Subject: Racing drone for our hire tracks

Hello,

We run outdoor tracks where people hire a camera-flown racing quadcopter by the hour, and we also supply partner clubs. Customers hit gates and land badly, and most of our present fleet is always waiting for repair. We want our own craft, about 2,000 a year.

It races in the 250 class, so the diagonal between motors is nominally 250 mm. With propellers fitted but no battery, it must go into our charging-rack bays, 360 x 310 mm and 80 mm high. The craft alone should weigh no more than 450 g. It carries our three-cell 11.1 V pack (1,300 mAh, 115 g, XT60 connector, held by a 20 mm strap) and a 100 g camera. Fully loaded, it needs full thrust of at least 1.8 times its weight, and a pack has to last a four-minute heat.

On abuse: we check returned craft by putting 100 N up or down on each motor, and nothing may stay bent. A landing can put five times the flying weight on one foot. Track staff must be able to change a propeller, motor, arm or foot with hand tools and no soldering iron. Our spare flight controllers have M3 holes on a 30.5 mm square, so please keep to that.

It flies in dry weather up to 40 °C, over dust, tarmac and short grass. Standing on level ground, only its feet should touch. If the radio link drops, every motor must stop, and pulling the battery connector must make the craft dead.

We are aiming at a works cost of 120 euros without battery, camera or transmitter. How and where you make it is up to you.

Regards,
Fleet manager

**Design reasoning**

**1. What one rotor must do**

At the mass limit the craft flies at 450 + 115 + 100 = 665 g, or 6.5 N. Full thrust of 1.8 times that is 11.7 N, so each of four rotors must give 3 N. One foot may take 5 x 6.5 = 33 N. The 100 N check on a motor is far above any flight load, so it sizes the arms.

**2. Rotors set wide, with the body between them**

A square layout on this diagonal puts the motors 178 mm apart. In plan, 127 mm propellers would then pass 6 mm from the edge of the top plate, within reach of any loose strap or lead. I set the motors 152 mm apart fore and aft and 200 mm across. That leaves 16 mm to the top plate and 25 mm between front and rear blades. Propellers of 152 mm would leave no gap between them, so 127 mm stays.

**3. Arms that are replaced one at a time**

A frame cut in one piece has fewer screws, but one bent arm scraps it. Here four identical flat arms are clamped between two identical plates, each arm by four M3 bolts on a 10 x 12 mm pattern.

The arm is 3 mm thick. I take its outer row of bolt holes as the weakest section and ignore any help from the plates. The lever is 78.5 mm and the net width 14.2 mm, so 100 N gives 7,850 / (14.2 x 3² / 6) = 370 MPa. At 2 mm it would be 830 MPa.

**4. Aluminium instead of carbon, for the price**

Carbon laminate would suit the arms and clamping plates, and would bring them from about 134 g to 75 g. The mass limit leaves room for the difference, and the cost aim does not favour carbon sheet. I use aluminium 7075-T6, which yields at roughly 480 MPa and passes the 370 MPa above. The price is 59 g, and plates that conduct, so the power board needs insulating from them.

The top plate carries only the pack and camera, and is 1.5 mm phenolic laminate at about half aluminium's density.

**5. Feet that snap on**

Each foot is a 2 mm phenolic fork, 25 mm from ground to arm. Its lips are 14.7 mm apart. They go over a 15 mm neck in the arm, so each side spreads only 0.15 mm. The fork then slides 17 mm inward up the taper, where each side opens 0.3 mm, and drops into notches 0.25 mm deep. A screwed foot would need brackets and more holes in a loaded arm.

**6. Motor and propeller as a pair**

The propeller has 76 mm pitch. I estimate 3 N at 20,000 rpm for 0.03 N m. A coarser pitch would ask more torque and current, which the four-minute heat cannot spare.

- The motor turns 2,300 rpm per volt, or 25,500 rpm unloaded on 11.1 V, which leaves room for the loaded speed.
- It gives 4.15 mN m per ampere, so 7.5 A gives 0.031 N m and a 12 A burst 0.05 N m. There is no gearing.
- Fourteen poles at 20,000 rpm make 2,333 Hz in the iron, so the stator is twenty 0.2 mm laminations.
- Two 3 x 8 x 3 mm ball bearings sit 9 mm apart between centres. Thrust lifts the rotor against a washer and E-clip under the lower one.
- Two propellers turn each way. The stud threads are handed to match, so drag tightens every nut.

**7. Controllers on edge inside the body**

Speed controllers on the arms would be better cooled, but they would take the gate strikes. Laid flat in the body, two side by side need 51 mm, and there is 29 mm between the pillars. Standing on edge, back to back, a pair is 18 mm wide and 25.6 mm high.

Eight pillars give 35 mm of clear height. That leaves room for the controllers' tie heads, and for wire loops above the flight controller's plugs, which reach 20.5 mm above the deck. The flight controller sits mid-body on the 30.5 mm pattern.

**8. Getting 30 A in and twelve wires out**

The XT60 is on a 14 AWG lead, tied to the lower plate so that a pull does not reach the solder. Left free behind that tie, the lead could droop to the ground with no pack plugged in. A second tie therefore holds it to the rear left pillar, 39 mm up, and leaves an end of 26 mm. Silicone strips cover the plates' metal edges where the lead rounds them. It feeds a power board under the body, with 1 mm of foam against the metal plate. The board also makes the 5 V supply. Feed wires rise through windows in the plates.

Three phase wires per motor run under the arm and through the foot's fork to bullet connectors. The windings stand still, so no wire crosses a turning joint.

**Making it, at 2,000 a year**

- Arms and clamping plates: laser-cut flat sheet, anodised. No bends and no forming tools.
- Top plate and feet: routed laminate, with inside corners of at least 0.8 mm radius.
- Pillars, motor bases, bells, rotor rings, shafts and nuts: turned. Bases and bells are then milled; shafts are hardened and ground.
- Laminations and heat spreaders: stamped. The foam pad is die-cut.
- Circuit boards: FR4, with reflowed parts.
- Propellers: moulded in PA6, one tool for each hand, with edges 0.7 mm thick so that they fill.
- Bought: bearings, magnets, winding wire, screws, clips, ties, edge strips, connectors, receiver and nylon posts.

**Putting it together**

1. Build stators and rotors apart. Slide each rotor into its bearings and fit the washer and clip underneath.
2. Glue an edge strip to the tail of each clamping plate. Fit pillars, flight controller and sleeved speed controllers to the upper plate, while its underside is open.
3. Snap a foot on each arm.
4. Put the sixteen bolts through, turn the deck over, lay on the arms and lower plate, and fit the lock nuts.
5. Add motors, power board, wiring and receiver.
6. Check motor directions with the propellers off, then fit the top plate and propellers.

**At the trackside**

A propeller is one nut. A motor is four screws and three bullet connectors. For an arm, staff take off the top plate, unplug and remove the motor, cut one tie and draw four bolts. For a foot, they unplug the same three connectors, draw the wires out of its fork, slide it out to the neck and spring it off. A dead speed controller does need soldering.

**Check against the brief**

- 250 class: met, 251 mm diagonal.
- Rack bay: met with no camera fitted, 327 x 279 mm over the turning blades and 68 mm over the screw heads. Only the battery comes out for the rack, so the camera's mount must keep it below 80 mm, ahead of the nose if it is taller than the 12 mm left. That would shift the balance forward and overwork the front rotors, so the pack must then be strapped further back, and the balance tried.
- Mass, 450 g: to be tested. The budget is 410 g: about 380 g of pieces, about 20 g of wire and 10 g for the camera mount. Weigh the first article.
- Thrust, 1.8 times weight: 12 N / 6.5 N = 1.84 at the mass limit, 1.96 at the budgeted 410 g. To be tested, since 3 N a rotor is an estimate, and air at 40 °C is about 6% thinner than at 20 °C, which at the same speed would leave about 1.7 at the mass limit. A shortfall would call for a lighter craft, or for a coarser propeller at the cost of flight time.
- Four-minute heat: to be tested. Using 80% of the pack allows a mean of 15.6 A; full throttle draws 30 A.
- 100 N on a motor: the arm holds a single check by calculation, 370 MPa against 480 MPa. Every return repeats the check, so fatigue at the bolt holes has to be worked out, and too short a life means a thicker or wider arm root. The clamped joint, the plates and the motor's bearings and clip are to be tested.
- Five times weight on one foot: 33 N straight down is 11 MPa on the foot's flat, and the laminate bears over 100 MPa edgewise. A sliding landing bends the 2 mm sheet its weak way and is to be tested. If the foot breaks or slips out, it needs thicker sheet and the arm wider, deeper notches. This stays open.
- Repairs without soldering: met for the four items named.
- Pack and camera: met for the pack's strap and connector, with the lead's reach still to be tried; missed for the camera. The top plate's 28.5 mm slots take the 20 mm strap, and the lead ends in an XT60. The nose has holes and slots for a camera mount, but the model that follows has no mount. Its shape has to be worked out from the camera's size and fixings, within the rack's height and the craft's balance.
- 30.5 mm pattern: met, four 3.2 mm holes and M3 nylon posts on a 30.5 mm square.
- Only feet touching: to be tested. As laid, the lowest lead is about 16 mm up. With no pack plugged in, the battery lead's 26 mm end hangs from a tie 39 mm up, which leaves 13 mm. The tie's grip on the smooth pillar and the lead's reach to the pack are to be tried.
- 40 °C: to be tested. In flight I estimate 40 + 1.6 W x 20 K/W = 72 °C at a speed controller. In still air it could reach about 150 °C, so no long full-current runs on the bench. A craft stuck in a gate gets just as hot, so each controller senses its own temperature and throttles back, but does not switch off, since one dead rotor would bring down a craft in flight. I set the limit at 90 °C, above the 72 °C of flight and below the 105 °C that its capacitor is rated for; the sleeve stands more. A test has yet to show that the limit holds.
- Dust: to be tested. The motors are open for cooling, and only the bearings have shields.
- Link loss and isolation: lost signal cuts the throttle, to be proved on the first article. Isolation is met, since all current passes the XT60. There is no fuse, so a short across the power board's bare underside would draw all that the pack can give. That side must get an insulating coat, which is not in the model yet.
- 120 euros: not costed. The parts and labour have to be priced at 2,000 a year. Aluminium instead of carbon, flat parts, and one arm and one clamping plate used throughout serve it.

The camera mount holds up release, and so do the test of the heat limit, the arm's fatigue life, the foot, the power board's coat and the costing. The battery lead's tie and reach can be settled on the first article.

design.py (build123d, millimetres) builds the pieces and their assembly, and ends with product, the parts list, where each made piece names the folder of its shop programs. Its other words: bodies: what moves as one, the first standing still; joins: how the copies of a body hold; joints: a tree, each at 0 in the pose drawn; cables: drawn only; order: each copy with the way it comes from, and how far; show: about six seconds of the product at work; in_place: wound, tied or threaded where it sits; yearly: how many are made in a year; spec: the ratings, loads, sizes and flows of such a product; drives: what moves each axis; tools: tool points with their payload; balances: it walks, flies, swims or balances; tolerances: datums, sizes and fits that matter, by piece. Part 1 of 2:

FILE: design.py
"""250 mm H-frame FPV racing quadcopter, as sold: the pilot adds battery and camera. +x is the nose."""
import math
from functools import cache

from build123d import *


FRAME_SHEET, LAMINATE = "aluminium 7075-T6", "phenolic laminate"
PLATE_T, ARM_T, LEG_DROP, BODY_H = 1.5, 3, 25, 35
Z_LOWER = LEG_DROP - PLATE_T
Z_PAD = LEG_DROP + ARM_T
Z_DECK = Z_PAD + PLATE_T
Z_TOP = Z_DECK + BODY_H
BOLT_HOLE = 3.2
CUT_R = 0.8  # smallest inside corner that the router leaves
CORNERS = [(1, 1), (1, -1), (-1, -1), (-1, 1)]  # front left, front right, rear right, rear left
STATIONS = [(80, 15.5), (29.5, 17)]  # standoffs of one quarter
STANDOFF_D, STANDOFF_THREAD, STANDOFF_DRILL, STANDOFF_EDGE = 5, 6.5, 8.5, 0.3
BODY_END = 90

TOP_HALF, TOP_CORNER, TOP_CORNER_R = 23.3, (87.5, 19.4), 6
TOP_STRAP_SLOTS, STRAP_Y, STRAP_SLOT = (-54, 0), 13, (28.5, 2.6)
TOP_TIE_X, TOP_TIE_Y, TOP_TIE_SLOT = 51.3, 11, (14, 1.7)
TOP_BONES = [(-53.5, 37), (0, 31.5), (49.7, 31.5)]  # centre and length of the waisted windows
BONE_HALF, BONE_WAIST, BONE_POINT = 4.9, 2.8, 6
TOP_WINDOW_X, TOP_WINDOW = 25.2, (10.5, 22)
DAMPER_X, DAMPER_Y, DAMPER_D = (37.3, 65.5), 11, 5.2
TAB_X, TAB_Y, TAB_SLOT, TAB_RELIEF = 75, 9.5, (1.7, 7.3), (4, 1.7)  # cross slots for an upright camera plate
AERIAL_X, AERIAL_D = -83.5, 3

SANDWICH_EDGE = [(29, 25), (42.5, 33), (66, 25), (86.5, 23.3), (BODY_END, 9)]
SANDWICH_R = 3
TIE_SLOT_Y, TIE_SLOT_W, TIE_SLOTS = 10, 2.2, [(19.5, 39), (56, 70)]
WIRE_WINDOWS, WIRE_WINDOW_W = [(18, 37), (56, 68)], 9.4
CENTRE_WINDOW = (14, 16)
DRAIN_X = -75.5
STACK_PITCH = 30.5  # the 30.5 mm flight controller pattern

ARM_ROOT, ARM_SWEEP, ARM_REACH, ARM_BOLTS = (49, 21), 19, 83.5, (10, 12)
ARM_HEEL, ARM_ROOT_HALF, ARM_MID_HALF, ARM_TAPER = -9, 10.3, 8.5, (10, 47)
ARM_NECK, ARM_NECK_HALF = (60, 64), 7.5  # the straight stretch where the leg goes on
ARM_PAD = [(73, 12.6), (90.5, 12.6), (97.5, 7), (99.7, 0)]
ARM_R, ARM_HOLES, ARM_HOLE_D, ARM_CLIP_HOLE = 6, (52.3, 59), 3, 7.5
MOTOR_PITCH, MOTOR_HOLE_TURN = (16, 19), 45  # the 16 x 19 M3 motor cross
LEG_AT, LEG_NOTCH = 45, 0.25  # depth of the square notches that the leg's jaws spring into
LEG_PLAY, LEG_GRIP = 0.15, 0.04  # room in notch and slot for the sheets as sold; each jaw presses on its notch's floor
LEG_ROOF = Z_PAD + LEG_PLAY
LEG_T, LEG_HALF, LEG_FOOT, LEG_KNEE, LEG_TOP, LEG_SHOULDER = 2, 13.6, 2.2, 20.5, 31.3, (29, 11)
LEG_APEX, LEG_WINDOW, LEG_LEDGE, LEG_HOLE_Z, LEG_HOLE_D = 6, 5.8, 5.3, 6.2, 1.5
LEG_BARB, LEG_CROTCH_R = 0.15, 2  # short hooks and a round crotch keep the leg from cracking as it snaps on

# ---- Motor, 2204, 2300 rpm/V. Heights are from the arm's top face
BASE_FOOT_D, BASE_D, BASE_FLARE, BASE_T = 23.8, 26.2, 2.2, 3.4
BASE_VENT_R, BASE_VENT_W, BASE_VENT_ARC, BASE_NOTCH = 9, 3.4, 30, (6.8, 6.4)
COLLAR_D, TUBE_D, TUBE_TOP, TUBE_BORE = 11, 9.6, 12.2, 6.8
BEARING_BORE, BEARING_D, BEARING_W, BEARING_RACE, BALL_ROW = 3, 8, 3, 4.6, (6.6, 1.2)  # MR83ZZ
BEARING_Z = (0.2, TUBE_TOP - BEARING_W)
LEAD_IN, BEARING_SEAT = 0.3, BEARING_D - 0.005
STATOR_STEEL = "electrical steel M270-35A"
STATOR_D, STATOR_Z, LAMINATION_T, LAMINATIONS, SLOTS = 22, 6.4, 0.2, 20, 12
STATOR_H = LAMINATIONS * LAMINATION_T
STATOR_BORE, YOKE_R, TOOTH_W, SHOE_X, SLOT_MOUTH = TUBE_D + 0.04, 6.2, 1.6, 10, 1.3
STATOR_KEY = (0.4, 1)  # depth and width of the notch by which the stacking mandrel lines up the teeth
INSULATION_T, INSULATION_BORE = 0.15, COLLAR_D + 0.2
COIL_X, COIL_W, COIL_OVER = (6.5, 9.8), (3.4, 5.1), (1.1, 1.5)
TAIL_D, TAIL_PITCH, TAIL_Z, TAIL_END = 1.2, 1.7, 1.5, 11.5
POLES, AIR_GAP, MAGNET_T, MAGNET_H, MAGNET_W, MAGNET_PLAY = 14, 0.22, 1.35, 5, 4.3, 0.06
MAGNET_TOP = STATOR_Z + (STATOR_H + MAGNET_H) / 2
RING_D, RING_BORE, RING_Z, RING_H, RING_EDGE = 27, 25.2, 4.3, 8.2, 0.15
RING_TOP = RING_Z + RING_H
SPIGOT_D, BELL_BORE, FINGER_H = RING_BORE + 0.04, 23.2, 1  # the spigot ends in fingers that space the magnets
SPIGOT_Z = MAGNET_TOP - FINGER_H
BELL_ALLOY = "aluminium 7075-T6"
WASHER_D, WASHER_T, END_PLAY = 4.5, 0.5, 0.15
BELL_FLOOR = TUBE_TOP + WASHER_T
BELL_RIM, BELL_CROWN, BOSS_D, SEAT_Z = 13.5, 14.8, 8.4, 17
SPOKES, SPOKE_W, BELL_VENT, BELL_VENT_R = 5, 2.4, (5.4, 11.3), 1.1
STUD_D, STUD_PITCH, STUD_TOP, RELIEF_D, RELIEF = 5, 0.8, 28.3, 3.9, (20, 21.6)  # M5 x 0.8 propeller stud
SHAFT_D, SHAFT_Z, SHAFT_PRESS = BEARING_BORE - 0.01, (-2.2, 18.5), 0.012  # slides in the bearings, pressed in the bell
CLIP_D, CLIP_GROOVE, CLIP_T, GROOVE_W = 6, 2.3, 0.6, 0.65  # DIN 6799 size 2.3
GROOVE_Z = BEARING_Z[0] - WASHER_T - END_PLAY - CLIP_T

# ---- Propeller, 5 x 3 inch, and its nut
PROP_PITCH, PROP_STEEPEST, PROP_CAMBER, PROP_LAND = 76, 27, 0.035, 0.7  # the edges are thick enough to fill
HUB_D, HUB_H, HUB_BORE, HUB_DRAFT = 10.5, 5.5, 5.1, 1
PROP_D, TIP_R, TIP_FLARE = 127, 3, 35
BLADE = [(3.2, 7.3, 2.7, 2.4), (10.8, 11, 2.45, 1.8), (18.4, 13.2, 2.25, 1.5), (26, 13.9, 2.2, 1.35), (33.6, 13.5, 2.25, 1.25),
         (41.2, 12.3, 2.4, 1.15), (48.8, 10.4, 2.6, 1.1), (56.4, 7.9, 2.85, 1.1), (64, 4.6, 3.15, 1.1)]  # radius, chord, height, thickness
PROP_TURNS = (-4, -3, 0, 10)
NUT_AF, NUT_HEX_H, NUT_DOME_D, NUT_H, NUT_TIP_D, NUT_BULGE = 9, 2.3, 8.8, 11, 1.6, (3.6, 7)
NUT_THREAD, NUT_DRILL = 7, 8.2

# ---- Speed controller: x toward the motor, z from the board's logic side to its power side
ESC_X = 49
SLEEVE, SLEEVE_T, SLEEVE_R, SLEEVE_MOUTH, SLEEVE_MID, SLEEVE_GRIP = (41, 25.6, 9), 0.3, 3, (24, 6.6), 0.9, 0.04
SLEEVE_WAIST_X, SLEEVE_WAIST, SLEEVE_WAIST_R = -10, 0.8, 4  # where it draws in between spreader and capacitor
Z_ESC = Z_DECK + SLEEVE[1] / 2
ESC_BOARD_X, ESC_BOARD_W, ESC_BOARD_T, ESC_BOARD_R = (-10.6, 17.9), SLEEVE[1] - 2 * SLEEVE_T, 1.6, 1
FET_X, FET_ROW_W, FET_H, THERMAL, THERMAL_X = 9, 4.2, 1, (12, 23, 1.5), 11
SPREADER_T, SPREADER, SPREADER_R, SPREADER_X = 2, (24, 19), 2, 5
CAP_X, CAP_D, CAP_L, CAP_LEAD, CAP_PAD = -15.2, 8, 14, 0.6, (-8.8, -7.7)
ESC_SUPPLY_PAD, ESC_PHASE_X, ESC_PHASE_Y = (-8, 10.4), 15.3, (-8, 0, 8)
ESC_SIGNAL_X, ESC_SIGNAL_Y = -8.8, (7.2, 8.8, 10.4)
ESC_TIES = {1: (37, 58), -1: (-37, -64)}

# ---- Flight controller, clamped low under its posts, and receiver
FC_SIZE, FC_T, FC_R, SPACER_H, POST_H, POST_AF = 36, 1, 2.7, 3, 10, 5.5
Z_FC = Z_DECK + SPACER_H
PIN_PITCH, PIN_W, PIN_HOLE, PIN_OUT, PIN_TAIL, HEADER_X, HEADER_ROWS = 2.54, 0.64, 1, 6, 2.2, -13.5, 7  # 2.54 mm servo header
PLUG, PLUG_GRIP = (7.7, 2.45, 14), 0.03
MOTOR_ROWS, RECEIVER_ROW, SUPPLY_ROW = (4, 1, 0, 5), 6, 3
RECEIVER, RECEIVER_X, TAPE_T = (12, 20, 4), -83.5, 1  # on the deck's tail, away from the controllers' heat
Z_RECEIVER = Z_DECK + TAPE_T
AERIAL_L, AERIAL_TURN = 45, 110  # a quarter wave of 31 stands clear of the frame

# ---- Power board, battery lead, ties and wires
PDB, PDB_T, PDB_R, FOAM, FOAM_R, FOAM_T = (52, 54), 1.6, 4, (50, 46), 3, 1
FOAM_NOTCH = (17.5, 5, 1.5)  # start, half width and radius of the two notches for the feed wires
Z_PDB = Z_LOWER - FOAM_T
PDB_TIES = (0, 7.5)
PDB_FEED_X, PDB_FEED_Y, PDB_FEED_HOLE = (19.8, 23.2), 2.7, 1.3
PDB_5V_HOLE = 0.8  # the 5 V lead rises between the rear feed wires
PDB_BATTERY_X, PDB_BATTERY_Y, PDB_BATTERY_PAD = -19.5, (9.5, 18), (11, 6)  # flat pads on the floor side
PDB_CAMERA_X, PDB_CAMERA_Y, PDB_CAMERA_PAD = 22, (-18, -14, -10), (5, 2.6)  # 5 V, ground and battery for camera and transmitter
PDB_LAND_X, PDB_LAND_Y, PDB_LAND = (-5.5, 16.5), -25.7, (10.5, 1.4)  # tinned ground lands along the right rim
XT60, XT60_PITCH, XT60_PIN, XT60_CUP, XT60_CAP, XT60_WALL = (16, 15.6, 8.2), 7.2, 3.5, 4.4, 7, 0.7
XT60_AT, XT60_LEAN = (-101, STATIONS[0][1], 49), 10  # upright behind the tail, in line with the standoff that holds its lead
LEAD_TIE_X, LEAD_Y = -60.8, 4  # strain relief of the battery lead
PLUG_TIE_Z = 39  # high enough that the lead's end cannot reach the ground
EDGE_GRIP, EDGE_L, EDGE_WALL = 2.5, 10, 1  # strips on the plates' edges, where the battery lead rounds them
TIE_W, TIE_T, TIE_HEAD, ARM_TIE_AT, STANDOFF_TIE_Z = 2.5, 1, (5, 4.7, 3.6), 34, 61
PHASE_D, FEED_D, BATTERY_D, SIGNAL_D, WIRE_GAP = 2, 1.8, 3.2, 1.3, 0.1
BULLET_D, BULLET_L, BULLET_Z, BULLET_PITCH = 2.6, 16, 23.2, 3.2
BULLET_AT = {1: (48, -1.5, 0), -1: (56.5, 4, 28)}  # along the arm, toward its forward edge, and turn; front and rear

# ---- Screws
BUTTON_D, BUTTON_H, BUTTON_KEY, SHORT_SCREW, ARM_BOLT, NYLON_SCREW = 5.7, 1.65, 2, 6, 10, 12
M3, M3_CORE, M3_AF = 3, 2.5, 5.5
DRILL_POINT = 0.3  # of the drill's diameter
UP = (Align.CENTER, Align.CENTER, Align.MIN)


def quarters(points):
    return [(a * x, b * y) for x, y in points for a, b in CORNERS]


def mirrored(half):
    """A closed outline from its half above the x axis."""
    return half + [(x, -y) for x, y in reversed(half) if y]


def arm_half(s):
    share = min(max((s - ARM_TAPER[0]) / (ARM_TAPER[1] - ARM_TAPER[0]), 0), 1)
    return ARM_ROOT_HALF + (ARM_MID_HALF - ARM_ROOT_HALF) * share


def arm_place(a, b, z=0):
    return Pos(a * ARM_ROOT[0], b * ARM_ROOT[1], z) * Rot(0, 0, b * (90 - a * ARM_SWEEP))


def motor_place(a, b):
    return arm_place(a, b, Z_PAD) * Pos(ARM_REACH, 0)


def esc_place(a, b):
    return Plane((a * ESC_X, b * (SLEEVE[2] / 2 - SLEEVE_MID), Z_ESC), x_dir=(a, 0, 0), z_dir=(0, b, 0)).location


def strip_place(z):
    """On the slanting left end of a plate's tail, x outward."""
    (x, y), (end, low) = SANDWICH_EDGE[-2:]
    return Pos(-(x + end) / 2, (y + low) / 2, z) * Rot(0, 0, 180 - math.degrees(math.atan2(end - x, y - low)))


def point(place, *xyz):
    return (place * Pos(*xyz)).position


def polar(r, angle):
    return r * math.cos(math.radians(angle)), r * math.sin(math.radians(angle))


BOLT_SPOTS = quarters([(ARM_BOLTS[0] / 2, ARM_BOLTS[1] / 2)])
FRAME_BOLTS = [tuple(point(arm_place(a, b), s, v))[:2] for a, b in CORNERS for s, v in BOLT_SPOTS]
STANDOFFS = quarters(STATIONS)
STACK_HOLES = quarters([(STACK_PITCH / 2, STACK_PITCH / 2)])
MOTOR_HOLES = [polar(MOTOR_PITCH[k % 2] / 2, MOTOR_HOLE_TURN + 90 * k) for k in range(4)]
LEG_JAW = arm_half(LEG_AT + LEG_T / 2) - LEG_NOTCH
HEADER_Y = [(k - (HEADER_ROWS - 1) / 2) * PIN_PITCH for k in range(HEADER_ROWS)]
HEADER_COLUMNS = (-PIN_PITCH, 0, PIN_PITCH)  # ground, 5 V, signal


def turned(profile):
    """The half section (radius, height) of a round piece."""
    with BuildSketch(Plane.XZ) as section:
        Polygon(*profile, align=None)
    return section.sketch


def rounded(points, radius):
    with BuildSketch() as outline:
        Polygon(*points, align=None)
        fillet(outline.vertices(), radius)
    return outline.sketch


def tab_slot():
    with BuildSketch() as slot:
        Rectangle(*TAB_SLOT)
        with GridLocations(0, TAB_SLOT[1], 1, 2):
            SlotOverall(*TAB_RELIEF)
    return slot.sketch


def bone_window(length):
    tip, bulge = length / 2, length / 2 - BONE_POINT
    with BuildSketch() as window:
        with BuildLine():
            Polyline((bulge, -BONE_HALF), (tip, 0), (bulge, BONE_HALF))
            ThreePointArc((bulge, BONE_HALF), (0, BONE_WAIST), (-bulge, BONE_HALF))
            Polyline((-bulge, BONE_HALF), (-tip, 0), (-bulge, -BONE_HALF))
            ThreePointArc((-bulge, -BONE_HALF), (0, -BONE_WAIST), (bulge, -BONE_HALF))
        make_face()
        fillet(window.vertices(), 1)
    return window.sketch


# ---- Frame
def make_top_plate():
    x, y = TOP_CORNER
    slot, bones = tab_slot(), [Pos(at, 0) * bone_window(length) for at, length in TOP_BONES]
    with BuildPart() as plate:
        with BuildSketch() as outline:
            with BuildLine():
                for way in (1, -1):
                    ThreePointArc((-x, way * y), (0, way * TOP_HALF), (x, way * y))
                    ThreePointArc((way * x, -y), (way * BODY_END, 0), (way * x, y))
            make_face()
            fillet(outline.vertices(), TOP_CORNER_R)
            add(bones, mode=Mode.SUBTRACT)
            with Locations(*[(at, way * STRAP_Y) for at in TOP_STRAP_SLOTS for way in (1, -1)]):
                SlotOverall(*STRAP_SLOT, mode=Mode.SUBTRACT)
            with Locations((TOP_TIE_X, TOP_TIE_Y), (TOP_TIE_X, -TOP_TIE_Y)):
                SlotOverall(*TOP_TIE_SLOT, mode=Mode.SUBTRACT)
            with GridLocations(2 * TOP_WINDOW_X, 0, 2, 1):
                RectangleRounded(*TOP_WINDOW, 1, mode=Mode.SUBTRACT)
            with GridLocations(2 * TAB_X, 2 * TAB_Y, 2, 2):
                add(slot, mode=Mode.SUBTRACT)
        extrude(amount=PLATE_T)
        with Locations(*STANDOFFS):
            Hole(BOLT_HOLE / 2)
        with Locations(*[(at, way * DAMPER_Y) for at in DAMPER_X for way in (1, -1)]):
            Hole(DAMPER_D / 2)
        with Locations((AERIAL_X, 0)):
            Hole(AERIAL_D / 2)
    return plate.part


def make_sandwich_plate():
    slot = tab_slot()
    outline = rounded(mirrored([(-x, y) for x, y in reversed(SANDWICH_EDGE)] + SANDWICH_EDGE)[::-1], SANDWICH_R)
    with BuildPart() as plate:
        with BuildSketch():
            add(outline)
            for start, end in TIE_SLOTS:
                with GridLocations(start + end, 2 * TIE_SLOT_Y, 2, 2):
                    SlotOverall(end - start, TIE_SLOT_W, mode=Mode.SUBTRACT)
            for start, end in WIRE_WINDOWS:
                with GridLocations(start + end, 0, 2, 1):
                    RectangleRounded(end - start, WIRE_WINDOW_W, 1, mode=Mode.SUBTRACT)
            RectangleRounded(*CENTRE_WINDOW, 2, mode=Mode.SUBTRACT)
            with GridLocations(2 * TAB_X, 2 * TAB_Y, 2, 2):
                add(slot, mode=Mode.SUBTRACT)
        extrude(amount=PLATE_T)
        with Locations(*STANDOFFS, *FRAME_BOLTS, *STACK_HOLES, (DRAIN_X, 0), (-DRAIN_X, 0)):
            Hole(BOLT_HOLE / 2)
    return plate.part


def make_edge_strip():
    """Keeps the battery lead off a plate's metal edge."""
    inward = (Align.MAX, Align.CENTER, Align.MIN)
    with BuildPart() as strip:
        with Locations((EDGE_WALL, 0, -EDGE_WALL)):
            Box(EDGE_GRIP + EDGE_WALL, EDGE_L, PLATE_T + 2 * EDGE_WALL, align=inward)
        Box(EDGE_GRIP, EDGE_L, PLATE_T, align=inward, mode=Mode.SUBTRACT)
    return strip.part


def make_arm():
    half = [(ARM_HEEL, ARM_ROOT_HALF), (ARM_TAPER[0], ARM_ROOT_HALF), (ARM_TAPER[1], ARM_MID_HALF), *[(s, ARM_NECK_HALF) for s in ARM_NECK], *ARM_PAD]
    outline = rounded(mirrored(half)[::-1], ARM_R)
    with BuildPart() as arm:
        with BuildSketch():
            add(outline)
            with Locations((LEG_AT, LEG_JAW + 2), (LEG_AT, -LEG_JAW - 2)):  # notches for the leg
                Rectangle(LEG_T + LEG_PLAY, 4, mode=Mode.SUBTRACT)
            with Locations((ARM_REACH, 0)), PolarLocations(sum(MOTOR_PITCH) / 4, 4, MOTOR_HOLE_TURN):
                SlotCenterToCenter((MOTOR_PITCH[1] - MOTOR_PITCH[0]) / 2, BOLT_HOLE, mode=Mode.SUBTRACT)
            with Locations((ARM_REACH, 0)):
                Circle(ARM_CLIP_HOLE / 2, mode=Mode.SUBTRACT)
        extrude(amount=ARM_T)
        with Locations(*BOLT_SPOTS):
            Hole(BOLT_HOLE / 2)
        with Locations(*[(s, 0) for s in ARM_HOLES]):
            Hole(ARM_HOLE_D / 2)
    return arm.part


def make_leg():
    """Lies flat: x up from the floor, y across the arm. It clips over the arm's neck and slides up the taper into the notches."""
    hook, ledge, roof, jaw = ARM_NECK_HALF - LEG_BARB, LEG_DROP, LEG_ROOF, LEG_JAW - LEG_GRIP
    outside = rounded(mirrored([(0, LEG_FOOT), (LEG_KNEE, LEG_HALF), (LEG_SHOULDER[0], LEG_HALF), (LEG_TOP, LEG_SHOULDER[1])])[::-1], 2.5)
    window = rounded(mirrored([(LEG_APEX, 0), (LEG_KNEE, LEG_WINDOW), (ledge, LEG_LEDGE), (LEG_TOP, LEG_LEDGE)])[::-1], LEG_CROTCH_R)
    with BuildPart() as leg:
        with BuildSketch():
            add(outside)
            add(window, mode=Mode.SUBTRACT)
            Polygon(*mirrored([(ledge, jaw), (roof, jaw), (roof, hook), (roof + 0.6, hook), (LEG_TOP, hook + 1.2)])[::-1], align=None, mode=Mode.SUBTRACT)
            for way in (1, -1):  # reliefs for the arm's square edges
                with Locations((ledge, way * (jaw - CUT_R)), (roof - CUT_R, way * jaw)):
                    Circle(CUT_R, mode=Mode.SUBTRACT)
        extrude(amount=LEG_T)
        with Locations((LEG_HOLE_Z, 0)):
            Hole(LEG_HOLE_D / 2)
    return leg.part


def make_standoff():
    r, e = STANDOFF_D / 2, STANDOFF_EDGE
    bore = [(0, STANDOFF_DRILL + DRILL_POINT * M3_CORE), (M3_CORE / 2, STANDOFF_DRILL), (M3_CORE / 2, STANDOFF_THREAD), (M3 / 2, STANDOFF_THREAD), (M3 / 2, 0)]
    half = [*bore, (r - e, 0), (r, e)]
    section = turned(half + [(x, BODY_H - z) for x, z in reversed(half)])
    with BuildPart() as standoff:
        revolve(section, Axis.Z)
    return standoff.part


# ---- Motor
BASE_OUTSIDE = [(TUBE_D / 2 - 0.2, TUBE_TOP), (TUBE_D / 2, TUBE_TOP - 0.4), (TUBE_D / 2, STATOR_Z), (COLLAR_D / 2, STATOR_Z), (COLLAR_D / 2, BASE_T), (BASE_D / 2, BASE_T), (BASE_D / 2, BASE_FLARE), (BASE_FOOT_D / 2, 0)]
BASE_LOWER_SEAT = [(BEARING_D / 2 + 0.2, 0), (BEARING_SEAT / 2, LEAD_IN), (BEARING_SEAT / 2, BEARING_Z[0] + BEARING_W), (TUBE_BORE / 2, BEARING_Z[0] + BEARING_W)]
BASE_UPPER_SEAT = [(BEARING_D / 2 + 0.2, TUBE_TOP), (BEARING_SEAT / 2, TUBE_TOP - LEAD_IN), (BEARING_SEAT / 2, BEARING_Z[1]), (TUBE_BORE / 2, BEARING_Z[1])]


def base_vents():
    """Three cooling slots, and the notch toward the arm's root where the leads leave."""
    with BuildSketch() as vents:
        for angle in (-90, 0, 90):
            SlotArc(Edge.make_circle(BASE_VENT_R, start_angle=angle - BASE_VENT_ARC / 2, end_angle=angle + BASE_VENT_ARC / 2), BASE_VENT_W)
        with Locations((-BASE_NOTCH[0] - 5, 0)):
            RectangleRounded(10, BASE_NOTCH[1], BASE_VENT_W / 2)
    return vents.sketch


def make_motor_base():
    section, vents = turned(BASE_OUTSIDE + BASE_LOWER_SEAT + BASE_UPPER_SEAT[::-1]), base_vents()
    with BuildPart() as base:
        revolve(section, Axis.Z)
        extrude(vents, amount=BASE_T, dir=(0, 0, 1), mode=Mode.SUBTRACT)
        with Locations(*MOTOR_HOLES):
            Hole(M3 / 2)  # tapped M3
    return base.part


def stator_slot():
    """Corners of the slot between the teeth at 0 and 30 degrees."""
    step = 360 / SLOTS
    lip = (SHOE_X * math.sin(math.radians(step / 2)) - SLOT_MOUTH / 2) / math.cos(math.radians(step / 2))
    reach = Vector(*polar(1.6, step / 2))
    side = [Vector(YOKE_R, TOOTH_W / 2), Vector(SHOE_X, TOOTH_W / 2), Vector(SHOE_X, lip), Vector(SHOE_X, lip) + reach]
    return [(p.X, p.Y) for p in side + [Vector(p.X, -p.Y).rotate(Axis.Z, step) for p in reversed(side)]]


def stator_teeth():
    with BuildSketch() as teeth:
        Circle(STATOR_D / 2)
        with PolarLocations(0, SLOTS):
            Polygon(*stator_slot(), align=None, mode=Mode.SUBTRACT)
    return teeth.sketch


def make_stator_lamination():
    teeth = stator_teeth()
    with BuildPart() as lamination:
        with BuildSketch():
            add(teeth)
            Circle(STATOR_BORE / 2, mode=Mode.SUBTRACT)
            with Locations((-STATOR_BORE / 2, 0)):
                Rectangle(2 * STATOR_KEY[0], STATOR_KEY[1], mode=Mode.SUBTRACT)
        extrude(amount=LAMINATION_T)
    return lamination.part


def make_stator_insulation():
    """Epoxy fused on the slots and both ends of the bonded stack; the pole faces, the bore and the seat stay bare."""
    teeth = stator_teeth()
    with BuildPart() as insulation:
        with BuildSketch(Plane.XY.offset(STATOR_Z - INSULATION_T)):
            add(teeth)
            offset(amount=INSULATION_T, kind=Kind.INTERSECTION)
            Circle(STATOR_D / 2 - INSULATION_T, mode=Mode.INTERSECT)
            Circle(INSULATION_BORE / 2, mode=Mode.SUBTRACT)
        extrude(amount=STATOR_H + 2 * INSULATION_T)
        with BuildSketch(Plane.XY.offset(STATOR_Z)):
            add(teeth)
        extrude(amount=STATOR_H, mode=Mode.SUBTRACT)
    return insulation.part


def make_winding():
    mid = STATOR_Z + STATOR_H / 2
    with BuildPart() as coil:
        for x, wide, over in zip(COIL_X, COIL_W, COIL_OVER):
            with BuildSketch(Plane.YZ.offset(x)), Locations((0, mid)):
                RectangleRounded(wide, STATOR_H + 2 * over, over)
        loft()
        with Locations((STATOR_D / 2, 0, mid)):
            Box(STATOR_D, TOOTH_W + 2 * INSULATION_T, STATOR_H + 2 * INSULATION_T, mode=Mode.SUBTRACT)
    with BuildPart() as winding:
        with PolarLocations(0, SLOTS):
            add(coil.part)
        with BuildSketch(Plane.XY.offset(STATOR_Z - 1.9)):  # the links from coil to coil
            Circle(9)
            Circle(7.6, mode=Mode.SUBTRACT)
        extrude(amount=1.2)
        for k in (-1, 0, 1):  # the three lead ends
            with Locations((-8.1, k * TAIL_PITCH, TAIL_Z - TAIL_D / 2)):
                Box(1, 1, STATOR_Z - 1.5 - TAIL_Z + TAIL_D / 2, align=UP)
            with BuildSketch(Plane.YZ.offset(-8.1)), Locations((k * TAIL_PITCH, TAIL_Z + 0.1)):
                Circle(0.45)
            extrude(amount=8.1 - TAIL_END)
    return winding.part


def make_bearing_ring(inner):
    bore, outside, play = (BEARING_BORE, BEARING_RACE, 0) if inner else (BEARING_RACE + 0.1, BEARING_D, 0.05)
    with BuildPart() as ring:
        Cylinder(outside / 2, BEARING_W, align=UP)
        with Locations((0, 0, BEARING_W / 2)):  # the row of balls goes with the inner ring, and runs in the outer one's track
            Cylinder(BALL_ROW[0] / 2 + play, BALL_ROW[1] + play, mode=Mode.ADD if inner else Mode.SUBTRACT)
        Hole(bore / 2)
        if not inner:  # the shields lie below the ring's faces
            with Locations((0, 0, 0), (0, 0, BEARING_W)):
                Cylinder(TUBE_BORE / 2, 0.3, mode=Mode.SUBTRACT)
    return ring.part


BELL_STUD = [(STUD_D / 2 - 0.5, STUD_TOP), (STUD_D / 2, STUD_TOP - 0.5), (STUD_D / 2, RELIEF[1]), (RELIEF_D / 2, RELIEF[1]), (RELIEF_D / 2, RELIEF[0]), (STUD_D / 2, RELIEF[0])]
BELL_TOP = [(STUD_D / 2, SEAT_Z), (BOSS_D / 2, SEAT_Z), (BOSS_D / 2, BELL_CROWN), (RING_D / 2 - 0.3, BELL_RIM), (RING_D / 2, BELL_RIM - 0.3)]
BELL_SPIGOT = [(SPIGOT_D / 2 - 0.15, SPIGOT_Z), (SPIGOT_D / 2, SPIGOT_Z + LEAD_IN), (SPIGOT_D / 2, RING_TOP), (RING_D / 2, RING_TOP)]
BELL_HOLLOW = [(BELL_BORE / 2, SPIGOT_Z), (BELL_BORE / 2, BELL_FLOOR)]
SHAFT_BORE_R = (SHAFT_D - SHAFT_PRESS) / 2
BELL_SEAT = [(SHAFT_BORE_R + LEAD_IN, BELL_FLOOR), (SHAFT_BORE_R, BELL_FLOOR + LEAD_IN), (SHAFT_BORE_R, SHAFT_Z[1])]


def bell_vents():
    with BuildSketch() as vents:
        Circle(BELL_VENT[1])
        Circle(BELL_VENT[0], mode=Mode.SUBTRACT)
        with PolarLocations(RING_D / 2, SPOKES):
            Rectangle(RING_D, SPOKE_W, mode=Mode.SUBTRACT)
        fillet(vents.vertices(), BELL_VENT_R)
    return vents.sketch


def make_bell():
    """The stud is threaded right-hand under a black nut and left-hand under a silver one."""
    section = turned([(0, STUD_TOP), *BELL_STUD, *BELL_TOP, *BELL_SPIGOT[::-1], *BELL_HOLLOW, *BELL_SEAT, (0, SHAFT_Z[1])])
    vents = bell_vents()
    with BuildPart() as bell:
        revolve(section, Axis.Z)
        extrude(vents, amount=SEAT_Z, dir=(0, 0, 1), mode=Mode.SUBTRACT)
        with BuildSketch(Plane.XY.offset(SPIGOT_Z)), PolarLocations(SPIGOT_D / 2, POLES):  # a pocket for each magnet
            Rectangle(4, MAGNET_W + MAGNET_PLAY)
        extrude(amount=FINGER_H, mode=Mode.SUBTRACT)
    return bell.part


def make_rotor_ring():
    with BuildPart() as ring:
        with Locations((0, 0, RING_Z)):
            Cylinder(RING_D / 2, RING_H, align=UP)
        Hole(RING_BORE / 2)
        chamfer(ring.edges().group_by(Axis.Z)[-1], RING_EDGE)
    return ring.part


def make_magnet():
    face = STATOR_D / 2 + AIR_GAP
    with BuildPart() as magnet:
        with BuildSketch(Plane.XY.offset(MAGNET_TOP)):
            Circle(face + MAGNET_T)
            Circle(face, mode=Mode.SUBTRACT)
            Rectangle(RING_D, MAGNET_W, align=(Align.MIN, Align.CENTER), mode=Mode.INTERSECT)
        extrude(amount=-MAGNET_H)
    return magnet.part


def make_shaft():
    with BuildPart() as shaft:
        with Locations((0, 0, SHAFT_Z[0])):
            Cylinder(SHAFT_D / 2, SHAFT_Z[1] - SHAFT_Z[0], align=UP)
        chamfer(shaft.edges().filter_by(GeomType.CIRCLE), LEAD_IN)
        with BuildSketch(Plane.XY.offset(GROOVE_Z)):
            Circle(SHAFT_D)
            Circle(CLIP_GROOVE / 2, mode=Mode.SUBTRACT)
        extrude(amount=GROOVE_W, mode=Mode.SUBTRACT)
    return shaft.part


def make_ring(bore, outside, height):
    with BuildPart() as ring:
        Cylinder(outside / 2, height, align=UP)
        Hole(bore / 2)
    return ring.part


def make_e_clip():
    with BuildPart() as clip:
        with BuildSketch():
            Circle(CLIP_D / 2)
            Circle(CLIP_GROOVE / 2, mode=Mode.SUBTRACT)
            Polygon((0, -0.97), (0.9, -0.97), (3.2, -1.4), (3.2, 1.4), (0.9, 0.97), (0, 0.97), align=None, mode=Mode.SUBTRACT)
        extrude(amount=CLIP_T)
    return clip.part


# ---- Propeller
def blade_line(row, hand, side):
    """Points across the blade from trailing to leading edge: its back (1), mean line (0) or face (-1)."""
    r, chord, z, thick = row
    helix = math.atan(PROP_PITCH / (2 * math.pi * r))
    twist = (helix**-4 + math.radians(PROP_STEEPEST) ** -4) ** -0.25  # true pitch outboard, eased toward the hub
    points = []
    for u in (0, 0.2, 0.45, 0.68, 0.87, 1):
        fullness = math.sin(math.pi * u**1.6) ** 0.8 if 0 < u < 1 else 0
        mean = z + (u - 0.5) * chord * math.sin(twist) + PROP_CAMBER * chord * (4 * u * (1 - u) - 0.5)
        points.append((r, hand * (u - 0.5) * chord * math.cos(twist), mean + side * (PROP_LAND + (thick - PROP_LAND) * fullness) / 2))
    return points


def blade_section(row, hand):
    back, face = blade_line(row, hand, 1), blade_line(row, hand, -1)[::-1]
    with BuildLine() as section:
        Spline(*back)
        Line(back[-1], face[0])
        Spline(*face)
        Line(face[-1], back[0])
    return Face(section.wire())


@cache
def make_propeller(hand):
    """hand: 1 turns anticlockwise seen from above, -1 clockwise."""
    r, lean = HUB_D / 2, HUB_H / 2 * math.tan(math.radians(HUB_DRAFT))
    hub = turned([(0, 0), (r - lean, 0), (r, HUB_H / 2), (r - lean, HUB_H), (0, HUB_H)])
    sections = [blade_section(row, hand) for row in BLADE]
    nose, spread = PROP_D / 2 - TIP_R + TIP_R / math.sin(math.radians(TIP_FLARE)), math.tan(math.radians(TIP_FLARE))
    tip = rounded([(nose, 0), (-nose, 2 * nose * spread), (-nose, -2 * nose * spread)], TIP_R)
    with BuildPart() as blade:
        loft(sections)
        extrude(tip, amount=2 * HUB_H, both=True, mode=Mode.INTERSECT)
    with BuildPart() as propeller:
        revolve(hub, Axis.Z)
        with PolarLocations(0, 2):
            add(blade.part)
        Hole(HUB_BORE / 2)
    return propeller.part


def make_propeller_ccw():
    return make_propeller(1)


def make_propeller_cw():
    return make_propeller(-1)


NUT_DOME = [(NUT_DOME_D / 2, NUT_HEX_H), NUT_BULGE, (NUT_TIP_D / 2, NUT_H)]
NUT_CORE = STUD_D - STUD_PITCH


def make_dome_nut():
    bore = turned([(0, 0), (STUD_D / 2, 0), (STUD_D / 2, NUT_THREAD), (NUT_CORE / 2, NUT_THREAD), (NUT_CORE / 2, NUT_DRILL), (0, NUT_DRILL + DRILL_POINT * NUT_CORE)])
    with BuildPart() as nut:
        with BuildSketch():
            RegularPolygon(NUT_AF / 2, 6, major_radius=False)
        extrude(amount=NUT_HEX_H)
        with BuildSketch(Plane.XZ):
            with BuildLine():
                ThreePointArc(*NUT_DOME)
                Polyline(NUT_DOME[2], (0, NUT_H), (0, NUT_HEX_H), NUT_DOME[0])
            make_face()
        revolve(axis=Axis.Z)
        revolve(bore, Axis.Z, mode=Mode.SUBTRACT)
    return nut.part


# ---- Speed controller
def make_slab(size, radius, thickness):
    with BuildPart() as slab:
        with BuildSketch():
            RectangleRounded(*size, radius)
        extrude(amount=thickness)
    return slab.part


def make_esc_board():
    with BuildPart() as board:
        with BuildSketch(), Locations((sum(ESC_BOARD_X) / 2, 0)):
            RectangleRounded(ESC_BOARD_X[1] - ESC_BOARD_X[0], ESC_BOARD_W, ESC_BOARD_R)
        extrude(amount=ESC_BOARD_T)
    return board.part


def make_heat_spreader():
    return make_slab(SPREADER, SPREADER_R, SPREADER_T)


def make_thermal_pad():
    """Soft gap filler, as it lies pressed over the row of transistors."""
    with BuildPart() as pad:
        with Locations((THERMAL_X, 0, 0)):
            Box(*THERMAL, align=UP)
        with Locations((FET_X, 0, 0)):
            Box(FET_ROW_W, THERMAL[1], FET_H, align=UP, mode=Mode.SUBTRACT)
    return pad.part


def make_capacitor():
    """Its leads straddle the board's edge."""
    with BuildPart() as capacitor:
        with Locations((CAP_X, 0, SLEEVE_MID)):
            Cylinder(CAP_D / 2, CAP_L, rotation=(90, 0, 0))
        fillet(capacitor.edges().filter_by(GeomType.CIRCLE), 0.5)
        for z in (-CAP_LEAD, ESC_BOARD_T):
            with BuildSketch(Plane.XY.offset(z)):
                with Locations((CAP_X, CAP_PAD[1] - CAP_LEAD / 2)):
                    Rectangle(CAP_PAD[0] - CAP_X + 1, CAP_LEAD, align=Align.MIN)
                    Rectangle(CAP_LEAD, 2, align=Align.MIN)
            extrude(amount=CAP_LEAD)
    return capacitor.part


def make_sleeve():
    """Heat-shrink tube, as shrunk."""
    waist = Location((SLEEVE_WAIST_X, 0, SLEEVE_MID + SLEEVE[2] / 2 - SLEEVE_WAIST + SLEEVE_WAIST_R), (90, 0, 0))
    with BuildPart() as room:
        with Locations((0, 0, SLEEVE_MID)):
            Box(*(size - 2 * (SLEEVE_T + SLEEVE_GRIP) for size in SLEEVE))
        fillet(room.edges(), SLEEVE_R - SLEEVE_T)
        with Locations(waist):
            Cylinder(SLEEVE_WAIST_R + SLEEVE_T, 2 * SLEEVE[1], mode=Mode.SUBTRACT)
    with BuildPart() as sleeve:
        with Locations((0, 0, SLEEVE_MID)):
            Box(*SLEEVE)
        fillet(sleeve.edges(), SLEEVE_R)
        with Locations(waist):
            Cylinder(SLEEVE_WAIST_R, 2 * SLEEVE[1], mode=Mode.SUBTRACT)
        add(room.part, mode=Mode.SUBTRACT)
        with BuildSketch(Plane.YZ), Locations((0, SLEEVE_MID)):
            RectangleRounded(*SLEEVE_MOUTH, 1.5)
        extrude(amount=SLEEVE[0], both=True, mode=Mode.SUBTRACT)
    return sleeve.part


# ---- Flight controller, receiver and power board
def make_flight_controller():
    with BuildPart() as board:
        with BuildSketch():
            RectangleRounded(FC_SIZE, FC_SIZE, FC_R)
        extrude(amount=FC_T)
        with Locations(*STACK_HOLES):
            Hole(BOLT_HOLE / 2)
        with Locations(*[(HEADER_X + x, y) for x in HEADER_COLUMNS for y in HEADER_Y]):
            Hole(PIN_HOLE / 2)
    return board.part


def make_header():
    with BuildPart() as header:
        Box(3 * PIN_PITCH, HEADER_ROWS * PIN_PITCH, PIN_PITCH, align=UP)
        with Locations(*[(x, y, -PIN_TAIL) for x in HEADER_COLUMNS for y in HEADER_Y]):
            Box(PIN_W, PIN_W, PIN_TAIL + PIN_PITCH + PIN_OUT, align=UP)
    return header.part


def make_servo_plug():
    with BuildPart() as plug:
        Box(*PLUG, align=UP)
        chamfer(plug.edges().filter_by(Axis.Z).group_by(Axis.Y)[0], 0.5)  # the keyed side
        with Locations(*[(x, 0) for x in HEADER_COLUMNS]):
            Box(PIN_W - PLUG_GRIP, PIN_W - PLUG_GRIP, PIN_OUT + 1, align=UP, mode=Mode.SUBTRACT)
    return plug.part


def make_post(height):
    with BuildPart() as post:
        with BuildSketch():
            RegularPolygon(POST_AF / 2, 6, major_radius=False)
        extrude(amount=height)
        fillet(post.edges().filter_by(Axis.Z), 0.8)
        Hole(M3 / 2)
    return post.part


def make_receiver():
    with BuildPart() as receiver:
        Box(*RECEIVER, align=UP)
        fillet(receiver.edges().filter_by(Axis.Z), 1.5)
    return receiver.part


def make_power_board():
    """Its part side, z up here, faces the floor."""
    with BuildPart() as board:
        with BuildSketch():
            RectangleRounded(*PDB, PDB_R)
        extrude(amount=PDB_T)
        with Locations(*quarters([(x, PDB_FEED_Y) for x in PDB_FEED_X])):
            Hole(PDB_FEED_HOLE / 2)
        with Locations(*[(-x, 0) for x in PDB_FEED_X]):
            Hole(PDB_5V_HOLE / 2)
    return board.part


def foam_corners():
    """x, y and radius of each corner."""
    x, y, (start, half, r) = FOAM[0] / 2, FOAM[1] / 2, FOAM_NOTCH
    end = [(x, -y, FOAM_R), (x, -half, r), (start, -half, r), (start, half, r), (x, half, r), (x, y, FOAM_R)]
    return end + [(-x, -y, r) for x, y, r in end]


def make_foam_pad():
    """Keeps the power board off the conducting plate; no solder joint lies under it."""
    corners = foam_corners()
    with BuildPart() as pad:
        with BuildSketch() as outline:
            Polygon(*[corner[:2] for corner in corners], align=None)
            for x, y, radius in corners:
                fillet(outline.vertices().sort_by_distance((x, y, 0))[0], radius)
        extrude(amount=FOAM_T)
    return pad.part


def xt60_section(wall):
    w, h = XT60[1] / 2 - wall, XT60[2] / 2 - wall
    return [(w, h - 2.5), (w - 2.5, h), (-w, h), (-w, -h), (w - 2.5, -h), (w, -h + 2.5)]  # the bevelled side is minus


def make_battery_plug():
    """XT60, male: the mouth faces -x, the solder cups +x."""
    length = XT60[0]
    with BuildPart() as plug:
        for wall, deep, mode in ((0, length, Mode.ADD), (XT60_WALL, length / 2, Mode.SUBTRACT)):
            with BuildSketch(Plane.YZ.offset(-length)):
                Polygon(*xt60_section(wall), align=None)
            extrude(amount=deep, mode=mode)
        with BuildSketch(Plane.YZ.offset(1 - length)), GridLocations(XT60_PITCH, 0, 2, 1):
            Circle(XT60_PIN / 2)
        extrude(amount=length - 1 + XT60_CUP)
    return plug.part


def make_plug_cap():
    """Clips on the plug's back, and shuts each solder cup in a bore of its own."""
    with BuildPart() as cap:
        with BuildSketch(Plane.YZ):
            Polygon(*xt60_section(0), align=None)
        extrude(amount=XT60_CAP)
        for bore, deep in ((XT60_PIN + 1, XT60_CAP - XT60_WALL), (BATTERY_D + 0.4, XT60_CAP)):
            with BuildSketch(Plane.YZ), GridLocations(XT60_PITCH, 0, 2, 1):
                Circle(bore / 2)
            extrude(amount=deep, mode=Mode.SUBTRACT)
    return cap.part


def make_bullet():
    with BuildPart() as bullet:
        with BuildSketch(Plane.YZ):
            Circle(BULLET_D / 2)
        extrude(amount=BULLET_L)
        fillet(bullet.edges().filter_by(GeomType.CIRCLE), 0.4)
    return bullet.part


# ---- Cable ties, drawn closed: x across the bundle, y up
def make_tie(loop, radii, head, turn):
    with BuildSketch() as inside:
        Polygon(*loop, align=None)
        for corner, radius in zip(loop, radii):
            fillet(inside.vertices().sort_by_distance((*corner, 0))[0], radius)
    with BuildPart() as tie:
        with BuildSketch():
            add(inside.sketch)
            offset(amount=TIE_T)
            add(inside.sketch, mode=Mode.SUBTRACT)
        extrude(amount=TIE_W / 2, both=True)
        with BuildSketch(Plane(Location((*head, 0), (0, 0, turn)) * Rot(-90, 0, 0))):
            RectangleRounded(*TIE_HEAD[:2], 1)
        extrude(amount=TIE_HEAD[2])
    return tie.part


def make_arm_tie():
    w, low = arm_half(ARM_TIE_AT - TIE_W / 2) + 0.05, LEG_DROP - PHASE_D - 0.2
    loop = [(-w, Z_PAD), (-w, LEG_DROP - 0.2), (-2 * PHASE_D, low), (2 * PHASE_D, low), (w, LEG_DROP - 0.2), (w, Z_PAD)]
    return make_tie(loop, (0.1, 0.2, 2, 2, 0.2, 0.1), (-w - 0.2, Z_PAD - 1), 90)


def make_controller_tie():
    w, top = SLEEVE[2], Z_DECK + SLEEVE[1]
    return make_tie([(-w, top), (-w, Z_PAD), (w, Z_PAD), (w, top)], (SLEEVE_R, 0.1, 0.1, SLEEVE_R), (3, top + 0.2), 0)


def make_board_tie():
    plate, board, low = SANDWICH_EDGE[0][1] + 0.05, PDB[1] / 2 + 0.02, Z_PDB - PDB_T
    side = [(board, low), (board, Z_PDB + 0.2), (plate, Z_DECK)]
    return make_tie(side + [(-x, y) for x, y in reversed(side)], (0.1, 0.5, 0.1, 0.1, 0.5, 0.1), (-board - 0.2, Z_PDB - 0.3), 90)


def make_lead_tie():
    w, top, low, lead = TIE_SLOT_Y - TIE_T / 2, Z_LOWER + PLATE_T, Z_LOWER - BATTERY_D, BATTERY_D + WIRE_GAP
    loop = [(-w, top), (-w, Z_LOWER - 0.5), (LEAD_Y - lead, low), (LEAD_Y + lead, low), (w, Z_LOWER - 0.5), (w, top)]
    return make_tie(loop, (0.1, 0.5, 1.5, 1.5, 0.5, 0.1), (-w - 0.2, Z_LOWER - 2.7), 90)


def make_receiver_tie():
    """Through the drain holes, and round the receiver and the tail."""
    front, top = DRAIN_X - TIE_T / 2, Z_RECEIVER + RECEIVER[2]
    loop = [(-BODY_END, top), (-BODY_END, Z_LOWER), (front, Z_LOWER), (front, Z_DECK + 2), (RECEIVER_X + RECEIVER[0] / 2 + 0.2, top)]
    return make_tie(loop, (0.4, 0.1, 0.1, 1, 0.3), (RECEIVER_X, top + 0.2), 0)


def make_standoff_tie():
    """A spare loop for the pack's balance lead."""
    r = STANDOFF_D / 2
    return make_tie([(-r - 2, r), (-r - 2, -r), (r, -r), (r, r)], [r - 0.1] * 4, (-1, r + 0.2), 0)


def make_plug_tie():
    """Round the rear left standoff and the battery lead, just below its plug."""
    r, back, w = STANDOFF_D / 2, XT60_AT[0] + STATIONS[0][0] - 0.2, (XT60_PITCH + BATTERY_D) / 2 + 0.5
    return make_tie([(back, w), (back, -w), (r, -r), (r, r)], (1.5, 1.5, r - 0.1, r - 0.1), (-5, r + 1.5), 0)


# ---- Screws and nuts
def make_button_screw(length):
    with BuildPart() as screw:
        with BuildSketch(Plane.XZ):
            with BuildLine():
                Polyline((1.15, BUTTON_H), (0, BUTTON_H), (0, -length), (M3 / 2 - 0.35, -length), (M3 / 2, 0.35 - length), (M3 / 2, 0), (BUTTON_D / 2, 0), (BUTTON_D / 2, 0.25))
                RadiusArc((BUTTON_D / 2, 0.25), (1.15, BUTTON_H), -3.3)
            make_face()
        revolve(axis=Axis.Z)
        with BuildSketch(Plane.XY.offset(BUTTON_H)):
            RegularPolygon(BUTTON_KEY / 2, 6, major_radius=False)
        extrude(amount=-1.1, mode=Mode.SUBTRACT)
    return screw.part


def make_nylon_screw():
    with BuildPart() as screw:
        Cylinder(2.8, 2.4, align=UP)
        fillet(screw.edges().group_by(Axis.Z)[-1], 1.2)
        with Locations((0, 0, 2.4)):
            for turn in (0, 90):
                Box(3, 0.7, 2.4, rotation=(0, 0, turn), mode=Mode.SUBTRACT)
        with Locations((0, 0, -NYLON_SCREW)):
            Cylinder(M3 / 2, NYLON_SCREW, align=UP)
    return screw.part


def make_lock_nut():
    with BuildPart() as nut:
        with BuildSketch():
            RegularPolygon(M3_AF / 2, 6, major_radius=False)
        extrude(amount=2.4)
        Cylinder(2.6, 4, align=UP)
        fillet(nut.edges().group_by(Axis.Z)[-1], 0.6)
        Hole(M3 / 2)
    return nut.part


# ---- Places
FLIP = Rot(180, 0, 0)
ACROSS = Rot(90, 90, 0)  # stands a tie up, square to x
MOTORS = [motor_place(a, b) for a, b in CORNERS]
ROTORS = [Pos(motor.position) * Rot(0, 0, turn) for motor, turn in zip(MOTORS, PROP_TURNS)]
ESCS = [esc_place(a, b) for a, b in CORNERS]
BRIGHT = [(-STATIONS[1][0], -STATIONS[1][1]), STATIONS[1]]  # the two bright screws of the top plate
Z_HEADER = Z_FC + FC_T
XT60_PLACE = Pos(*XT60_AT) * Rot(0, 90 - XT60_LEAN, 0)


def bullet_place(a, b, k):
    """The connectors lie under the arm."""
    along, across, turn = BULLET_AT[a]
    return arm_place(a, b) * Pos(along, -b * across, BULLET_Z) * Rot(0, 0, -b * turn) * Pos(0, -b * k * BULLET_PITCH)


if __name__ == "__main__":
    sandwich, strip, arm, leg, standoff = make_sandwich_plate(), make_edge_strip(), make_arm(), make_leg(), make_standoff()
    screw, bolt, lock_nut = make_button_screw(SHORT_SCREW), make_button_screw(ARM_BOLT), make_lock_nut()
    base, lamination, winding, ring, magnet, shaft = make_motor_base(), make_stator_lamination(), make_winding(), make_rotor_ring(), make_magnet(), make_shaft()
    insulation, inner, outer, washer, clip = make_stator_insulation(), make_bearing_ring(True), make_bearing_ring(False), make_ring(3.05, WASHER_D, WASHER_T), make_e_clip()
    bell, nut, ccw, cw = make_bell(), make_dome_nut(), make_propeller_ccw(), make_propeller_cw()
    esc, capacitor, spreader, sleeve, thermal = make_esc_board(), make_capacitor(), make_heat_spreader(), make_sleeve(), make_thermal_pad()
    post, spacer, nylon_screw, plug, bullet = make_post(POST_H), make_post(SPACER_H), make_nylon_screw(), make_servo_plug(), make_bullet()
    arm_tie, controller_tie, board_tie = make_arm_tie(), make_controller_tie(), make_board_tie()
    assembly = Compound(children=[
        Pos(0, 0, Z_PAD) * sandwich,  # Sandwich plate-1
        Pos(0, 0, Z_LOWER) * sandwich,  # Sandwich plate-2
        Pos(0, 0, Z_TOP) * make_top_plate(),  # Top plate-1
        *[strip_place(z) * strip for z in (Z_PAD, Z_LOWER)],  # Edge strip
        *[arm_place(a, b, LEG_DROP) * arm for a, b in CORNERS],  # Arm
        *[arm_place(a, b) * Pos(LEG_AT + LEG_T / 2, 0) * Rot(0, -90, 0) * leg for a, b in CORNERS],  # Leg

        *[Pos(x, y, Z_DECK) * bolt for x, y in FRAME_BOLTS],  # Arm bolt
        *[Pos(x, y, Z_LOWER) * FLIP * lock_nut for x, y in FRAME_BOLTS],  # Lock nut
        *[Pos(x, y, Z_DECK) * standoff for x, y in STANDOFFS],  # Standoff
        *[Pos(x, y, Z_PAD) * FLIP * screw for x, y in STANDOFFS],  # Standoff screw, thread lock
        *[Pos(x, y, Z_TOP + PLATE_T) * screw for x, y in STANDOFFS if (x, y) not in BRIGHT],  # Standoff screw, thread lock
        *[Pos(x, y, Z_TOP + PLATE_T) * screw for x, y in BRIGHT],  # Bright screw, thread lock
        *[motor * base for motor in MOTORS],  # Motor base
        *[motor * Pos(x, y, -ARM_T) * FLIP * screw for motor in MOTORS for x, y in MOTOR_HOLES],  # Motor screw, thread lock
        *[motor * Pos(0, 0, STATOR_Z + k * LAMINATION_T) * lamination for motor in MOTORS for k in range(LAMINATIONS)],  # Stator lamination
        *[motor * insulation for motor in MOTORS],  # Stator insulation
        *[motor * winding for motor in MOTORS],  # Stator winding
        *[motor * Pos(0, 0, z) * outer for motor in MOTORS for z in BEARING_Z],  # Bearing outer ring
        *[rotor * Pos(0, 0, z) * inner for rotor in ROTORS for z in BEARING_Z],  # Bearing inner ring
        *[rotor * shaft for rotor in ROTORS],  # Motor shaft
        *[rotor * Pos(0, 0, z) * washer for rotor in ROTORS for z in (GROOVE_Z + CLIP_T, TUBE_TOP)],  # Thrust washer
        *[rotor * Pos(0, 0, GROOVE_Z) * clip for rotor in ROTORS],  # E-clip
        *[rotor * ring for rotor in ROTORS],  # Rotor ring
        *[rotor * Rot(0, 0, k * 360 / POLES) * magnet for rotor in ROTORS for k in range(POLES)],  # Rotor magnet
        *[rotor * bell for rotor in ROTORS[0::2]],  # Bell right-hand
        *[rotor * bell for rotor in ROTORS[1::2]],  # Bell left-hand
        *[rotor * Pos(0, 0, SEAT_Z) * ccw for rotor in ROTORS[0::2]],  # Propeller CCW
        *[rotor * Pos(0, 0, SEAT_Z) * cw for rotor in ROTORS[1::2]],  # Propeller CW
        *[rotor * Pos(0, 0, SEAT_Z + HUB_H) * nut for rotor in ROTORS[0::2]],  # Dome nut right-hand
        *[rotor * Pos(0, 0, SEAT_Z + HUB_H) * nut for rotor in ROTORS[1::2]],  # Dome nut left-hand
        *[place * esc for place in ESCS],  # Speed controller board
        *[place * capacitor for place in ESCS],  # Input capacitor
        *[place * Pos(0, 0, ESC_BOARD_T) * thermal for place in ESCS],  # Thermal pad
        *[place * Pos(SPREADER_X, 0, ESC_BOARD_T + THERMAL[2]) * spreader for place in ESCS],  # Heat spreader
        *[place * sleeve for place in ESCS],  # Shrink sleeve
        *[Pos(x, 0) * ACROSS * controller_tie for x in ESC_TIES[1]],  # Yellow tie
        *[Pos(x, 0) * ACROSS * controller_tie for x in ESC_TIES[-1]],  # Black tie
        *[arm_place(a, b) * Pos(ARM_TIE_AT, 0) * Rot(0, 0, 90 + 90 * b) * ACROSS * arm_tie for a, b in CORNERS],  # Arm tie
        *[Pos(x, 0) * ACROSS * board_tie for x in PDB_TIES],  # Board tie
        Pos(LEAD_TIE_X, 0) * ACROSS * make_lead_tie(),  # Lead tie-1
        Rot(90, 0, 0) * make_receiver_tie(),  # Receiver tie-1
        Pos(-STATIONS[0][0], -STATIONS[0][1], STANDOFF_TIE_Z) * make_standoff_tie(),  # Standoff tie-1
        Pos(-STATIONS[0][0], STATIONS[0][1], PLUG_TIE_Z) * make_plug_tie(),  # Plug tie-1
        *[bullet_place(a, b, k) * bullet for a, b in CORNERS for k in (-1, 0, 1)],  # Bullet connector
        Pos(0, 0, Z_FC) * make_flight_controller(),  # Flight controller-1
        Pos(HEADER_X, 0, Z_HEADER) * make_header(),  # Pin header-1
        *[Pos(HEADER_X, HEADER_Y[row], Z_HEADER + PIN_PITCH) * plug for row in (*MOTOR_ROWS, RECEIVER_ROW, SUPPLY_ROW)],  # Servo plug
        *[Pos(x, y, Z_DECK) * spacer for x, y in STACK_HOLES],  # Nylon spacer
        *[Pos(x, y, Z_HEADER) * post for x, y in STACK_HOLES],  # Nylon post
        *[Pos(x, y, Z_PAD) * FLIP * nylon_screw for x, y in STACK_HOLES],  # Nylon screw
        Pos(RECEIVER_X, 0, Z_DECK) * make_slab((RECEIVER[0] - 1, RECEIVER[1] - 1), 1, TAPE_T),  # Foam tape-1
        Pos(RECEIVER_X, 0, Z_RECEIVER) * make_receiver(),  # Receiver-1
        Pos(0, 0, Z_PDB) * make_foam_pad(),  # Foam pad-1
        Pos(0, 0, Z_PDB) * FLIP * make_power_board(),  # Power board-1
        XT60_PLACE * make_battery_plug(),  # Battery plug-1
        XT60_PLACE * make_plug_cap(),  # Plug cap-1
    ])


# ---- Wiring
PHASE_SLACK = [(74.5, 9, 38.5), (72, 23, 34.5), (70, 27, 31.5), (67, 35.5, 23)]  # from the controller over the plate's edge
TAIL_SLACK = {1: [(73, 5, 22.5), (69.5, 14, 24.5), (61, 14, 28), (58, 7, 30), (63.5, 0.5, 30)],
              -1: [(78, 17.5, 25.5), (75.5, 20.5, 34), (60.5, 13, 35), (59.5, 4.5, 31.5), (66, 0.5, 30)]}  # along and across the arm: round its edge into the motor
SIGNAL_SLACK = [[(-7, 4.5, 57.5), (0, 9, 58), (4.5, 12.5, 51), (8, 9.5, 37.5), (14, -3.5, 44), (20, 11.5, 58.5)],
                [(-9.5, -7, 58.5), (1.5, -12, 60.5), (10.5, -15.5, 52), (8, -16, 39.5), (-5, -15.5, 37), (-7.5, -5.5, 47), (6, 0, 41), (17, -11.5, 38)],
                [(-8, -8.5, 57), (5.5, -10, 55), (0.5, -15.5, 40), (-12.5, -18.5, 45), (-16, -16, 57), (-19, -7.5, 56.5)],
                [(-10.5, 8.5, 60.5), (-1.5, 16, 61), (2, 18, 49), (-7, 12.5, 38.5), (-15.5, 10.5, 36.5), (-22, 10.5, 42)]]  # coils of spare length in the centre bay
RECEIVER_SLACK = [(-17.5, 7.5, 57), (-27, 2, 61), (-37, -7, 60.5), (-45, -12.5, 55.5), (-52, -12.5, 55), (-60, -8.5, 60), (-72, -6, 59.5), (-81, -6, 49)]  # over the rear controllers
BATTERY_SLACK = [(-75, 7.5, 19), (-86.5, 13, 18), (-92, 15, 20.5), (-96, 15.5, 25.3)]  # from the lead tie round the tail, up to the plug tie
SUPPLY_SLACK = [(-25, 0, 50), (-19, 0, 56)]
THREE, FEED_BEND, GATHER = (-1, 0, 1), 7, 0.55
PHASE_COLOURS, SIGNAL_COLOURS = ["black rubber"] * 3, ["black plastic", "red plastic", "white plastic"]


def cable(d, colour, points, ways):
    return {"d": d, "finish": colour, "through": [["frame", [round(v, 2) for v in Vector(p)], [round(v, 3) for v in Vector(way)]] for p, way in zip(points, ways)]}


def flowing(points, leave, arrive):
    """The direction at each point of a smooth wire."""
    points = [Vector(p) for p in points]
    between = [(q - p).normalized() + (r - q).normalized() for p, q, r in zip(points, points[1:], points[2:])]
    return [way.normalized() for way in (Vector(leave), *between, Vector(arrive))]


def bundle(d, colours, head, slack, tail, leave, arrive):
    """Three wires side by side. Head and tail give each wire's points; the middle wire runs through slack, and the others close up and twist evenly about it."""
    ways = flowing([head[-1][1], *slack, tail[0][1]], leave, arrive)[1:]
    sides = [head[-1][2] - head[-1][0]]
    for way in ways:
        sides.append((sides[-1] - way * sides[-1].dot(way)).normalized())
    goal = tail[0][2] - tail[0][0]
    twist = math.degrees(math.atan2(sides[-1].cross(goal).dot(ways[-1]), sides[-1].dot(goal))) / len(ways)
    rows = []
    for n, (middle, way, side) in enumerate(zip(slack, ways, sides[1:]), 1):
        pitch = d + WIRE_GAP + (sides[0].length / 2 - d - WIRE_GAP) * GATHER**n
        rows.append([Vector(middle) + side.rotate(Axis((0, 0, 0), way), n * twist) * k * pitch for k in THREE])
    return [cable(d, colour, wire, flowing(wire, leave, arrive)) for colour, wire in zip(colours, zip(*head, *rows, *tail))]


def heading(place):
    return point(place, 1, 0, 0) - place.position
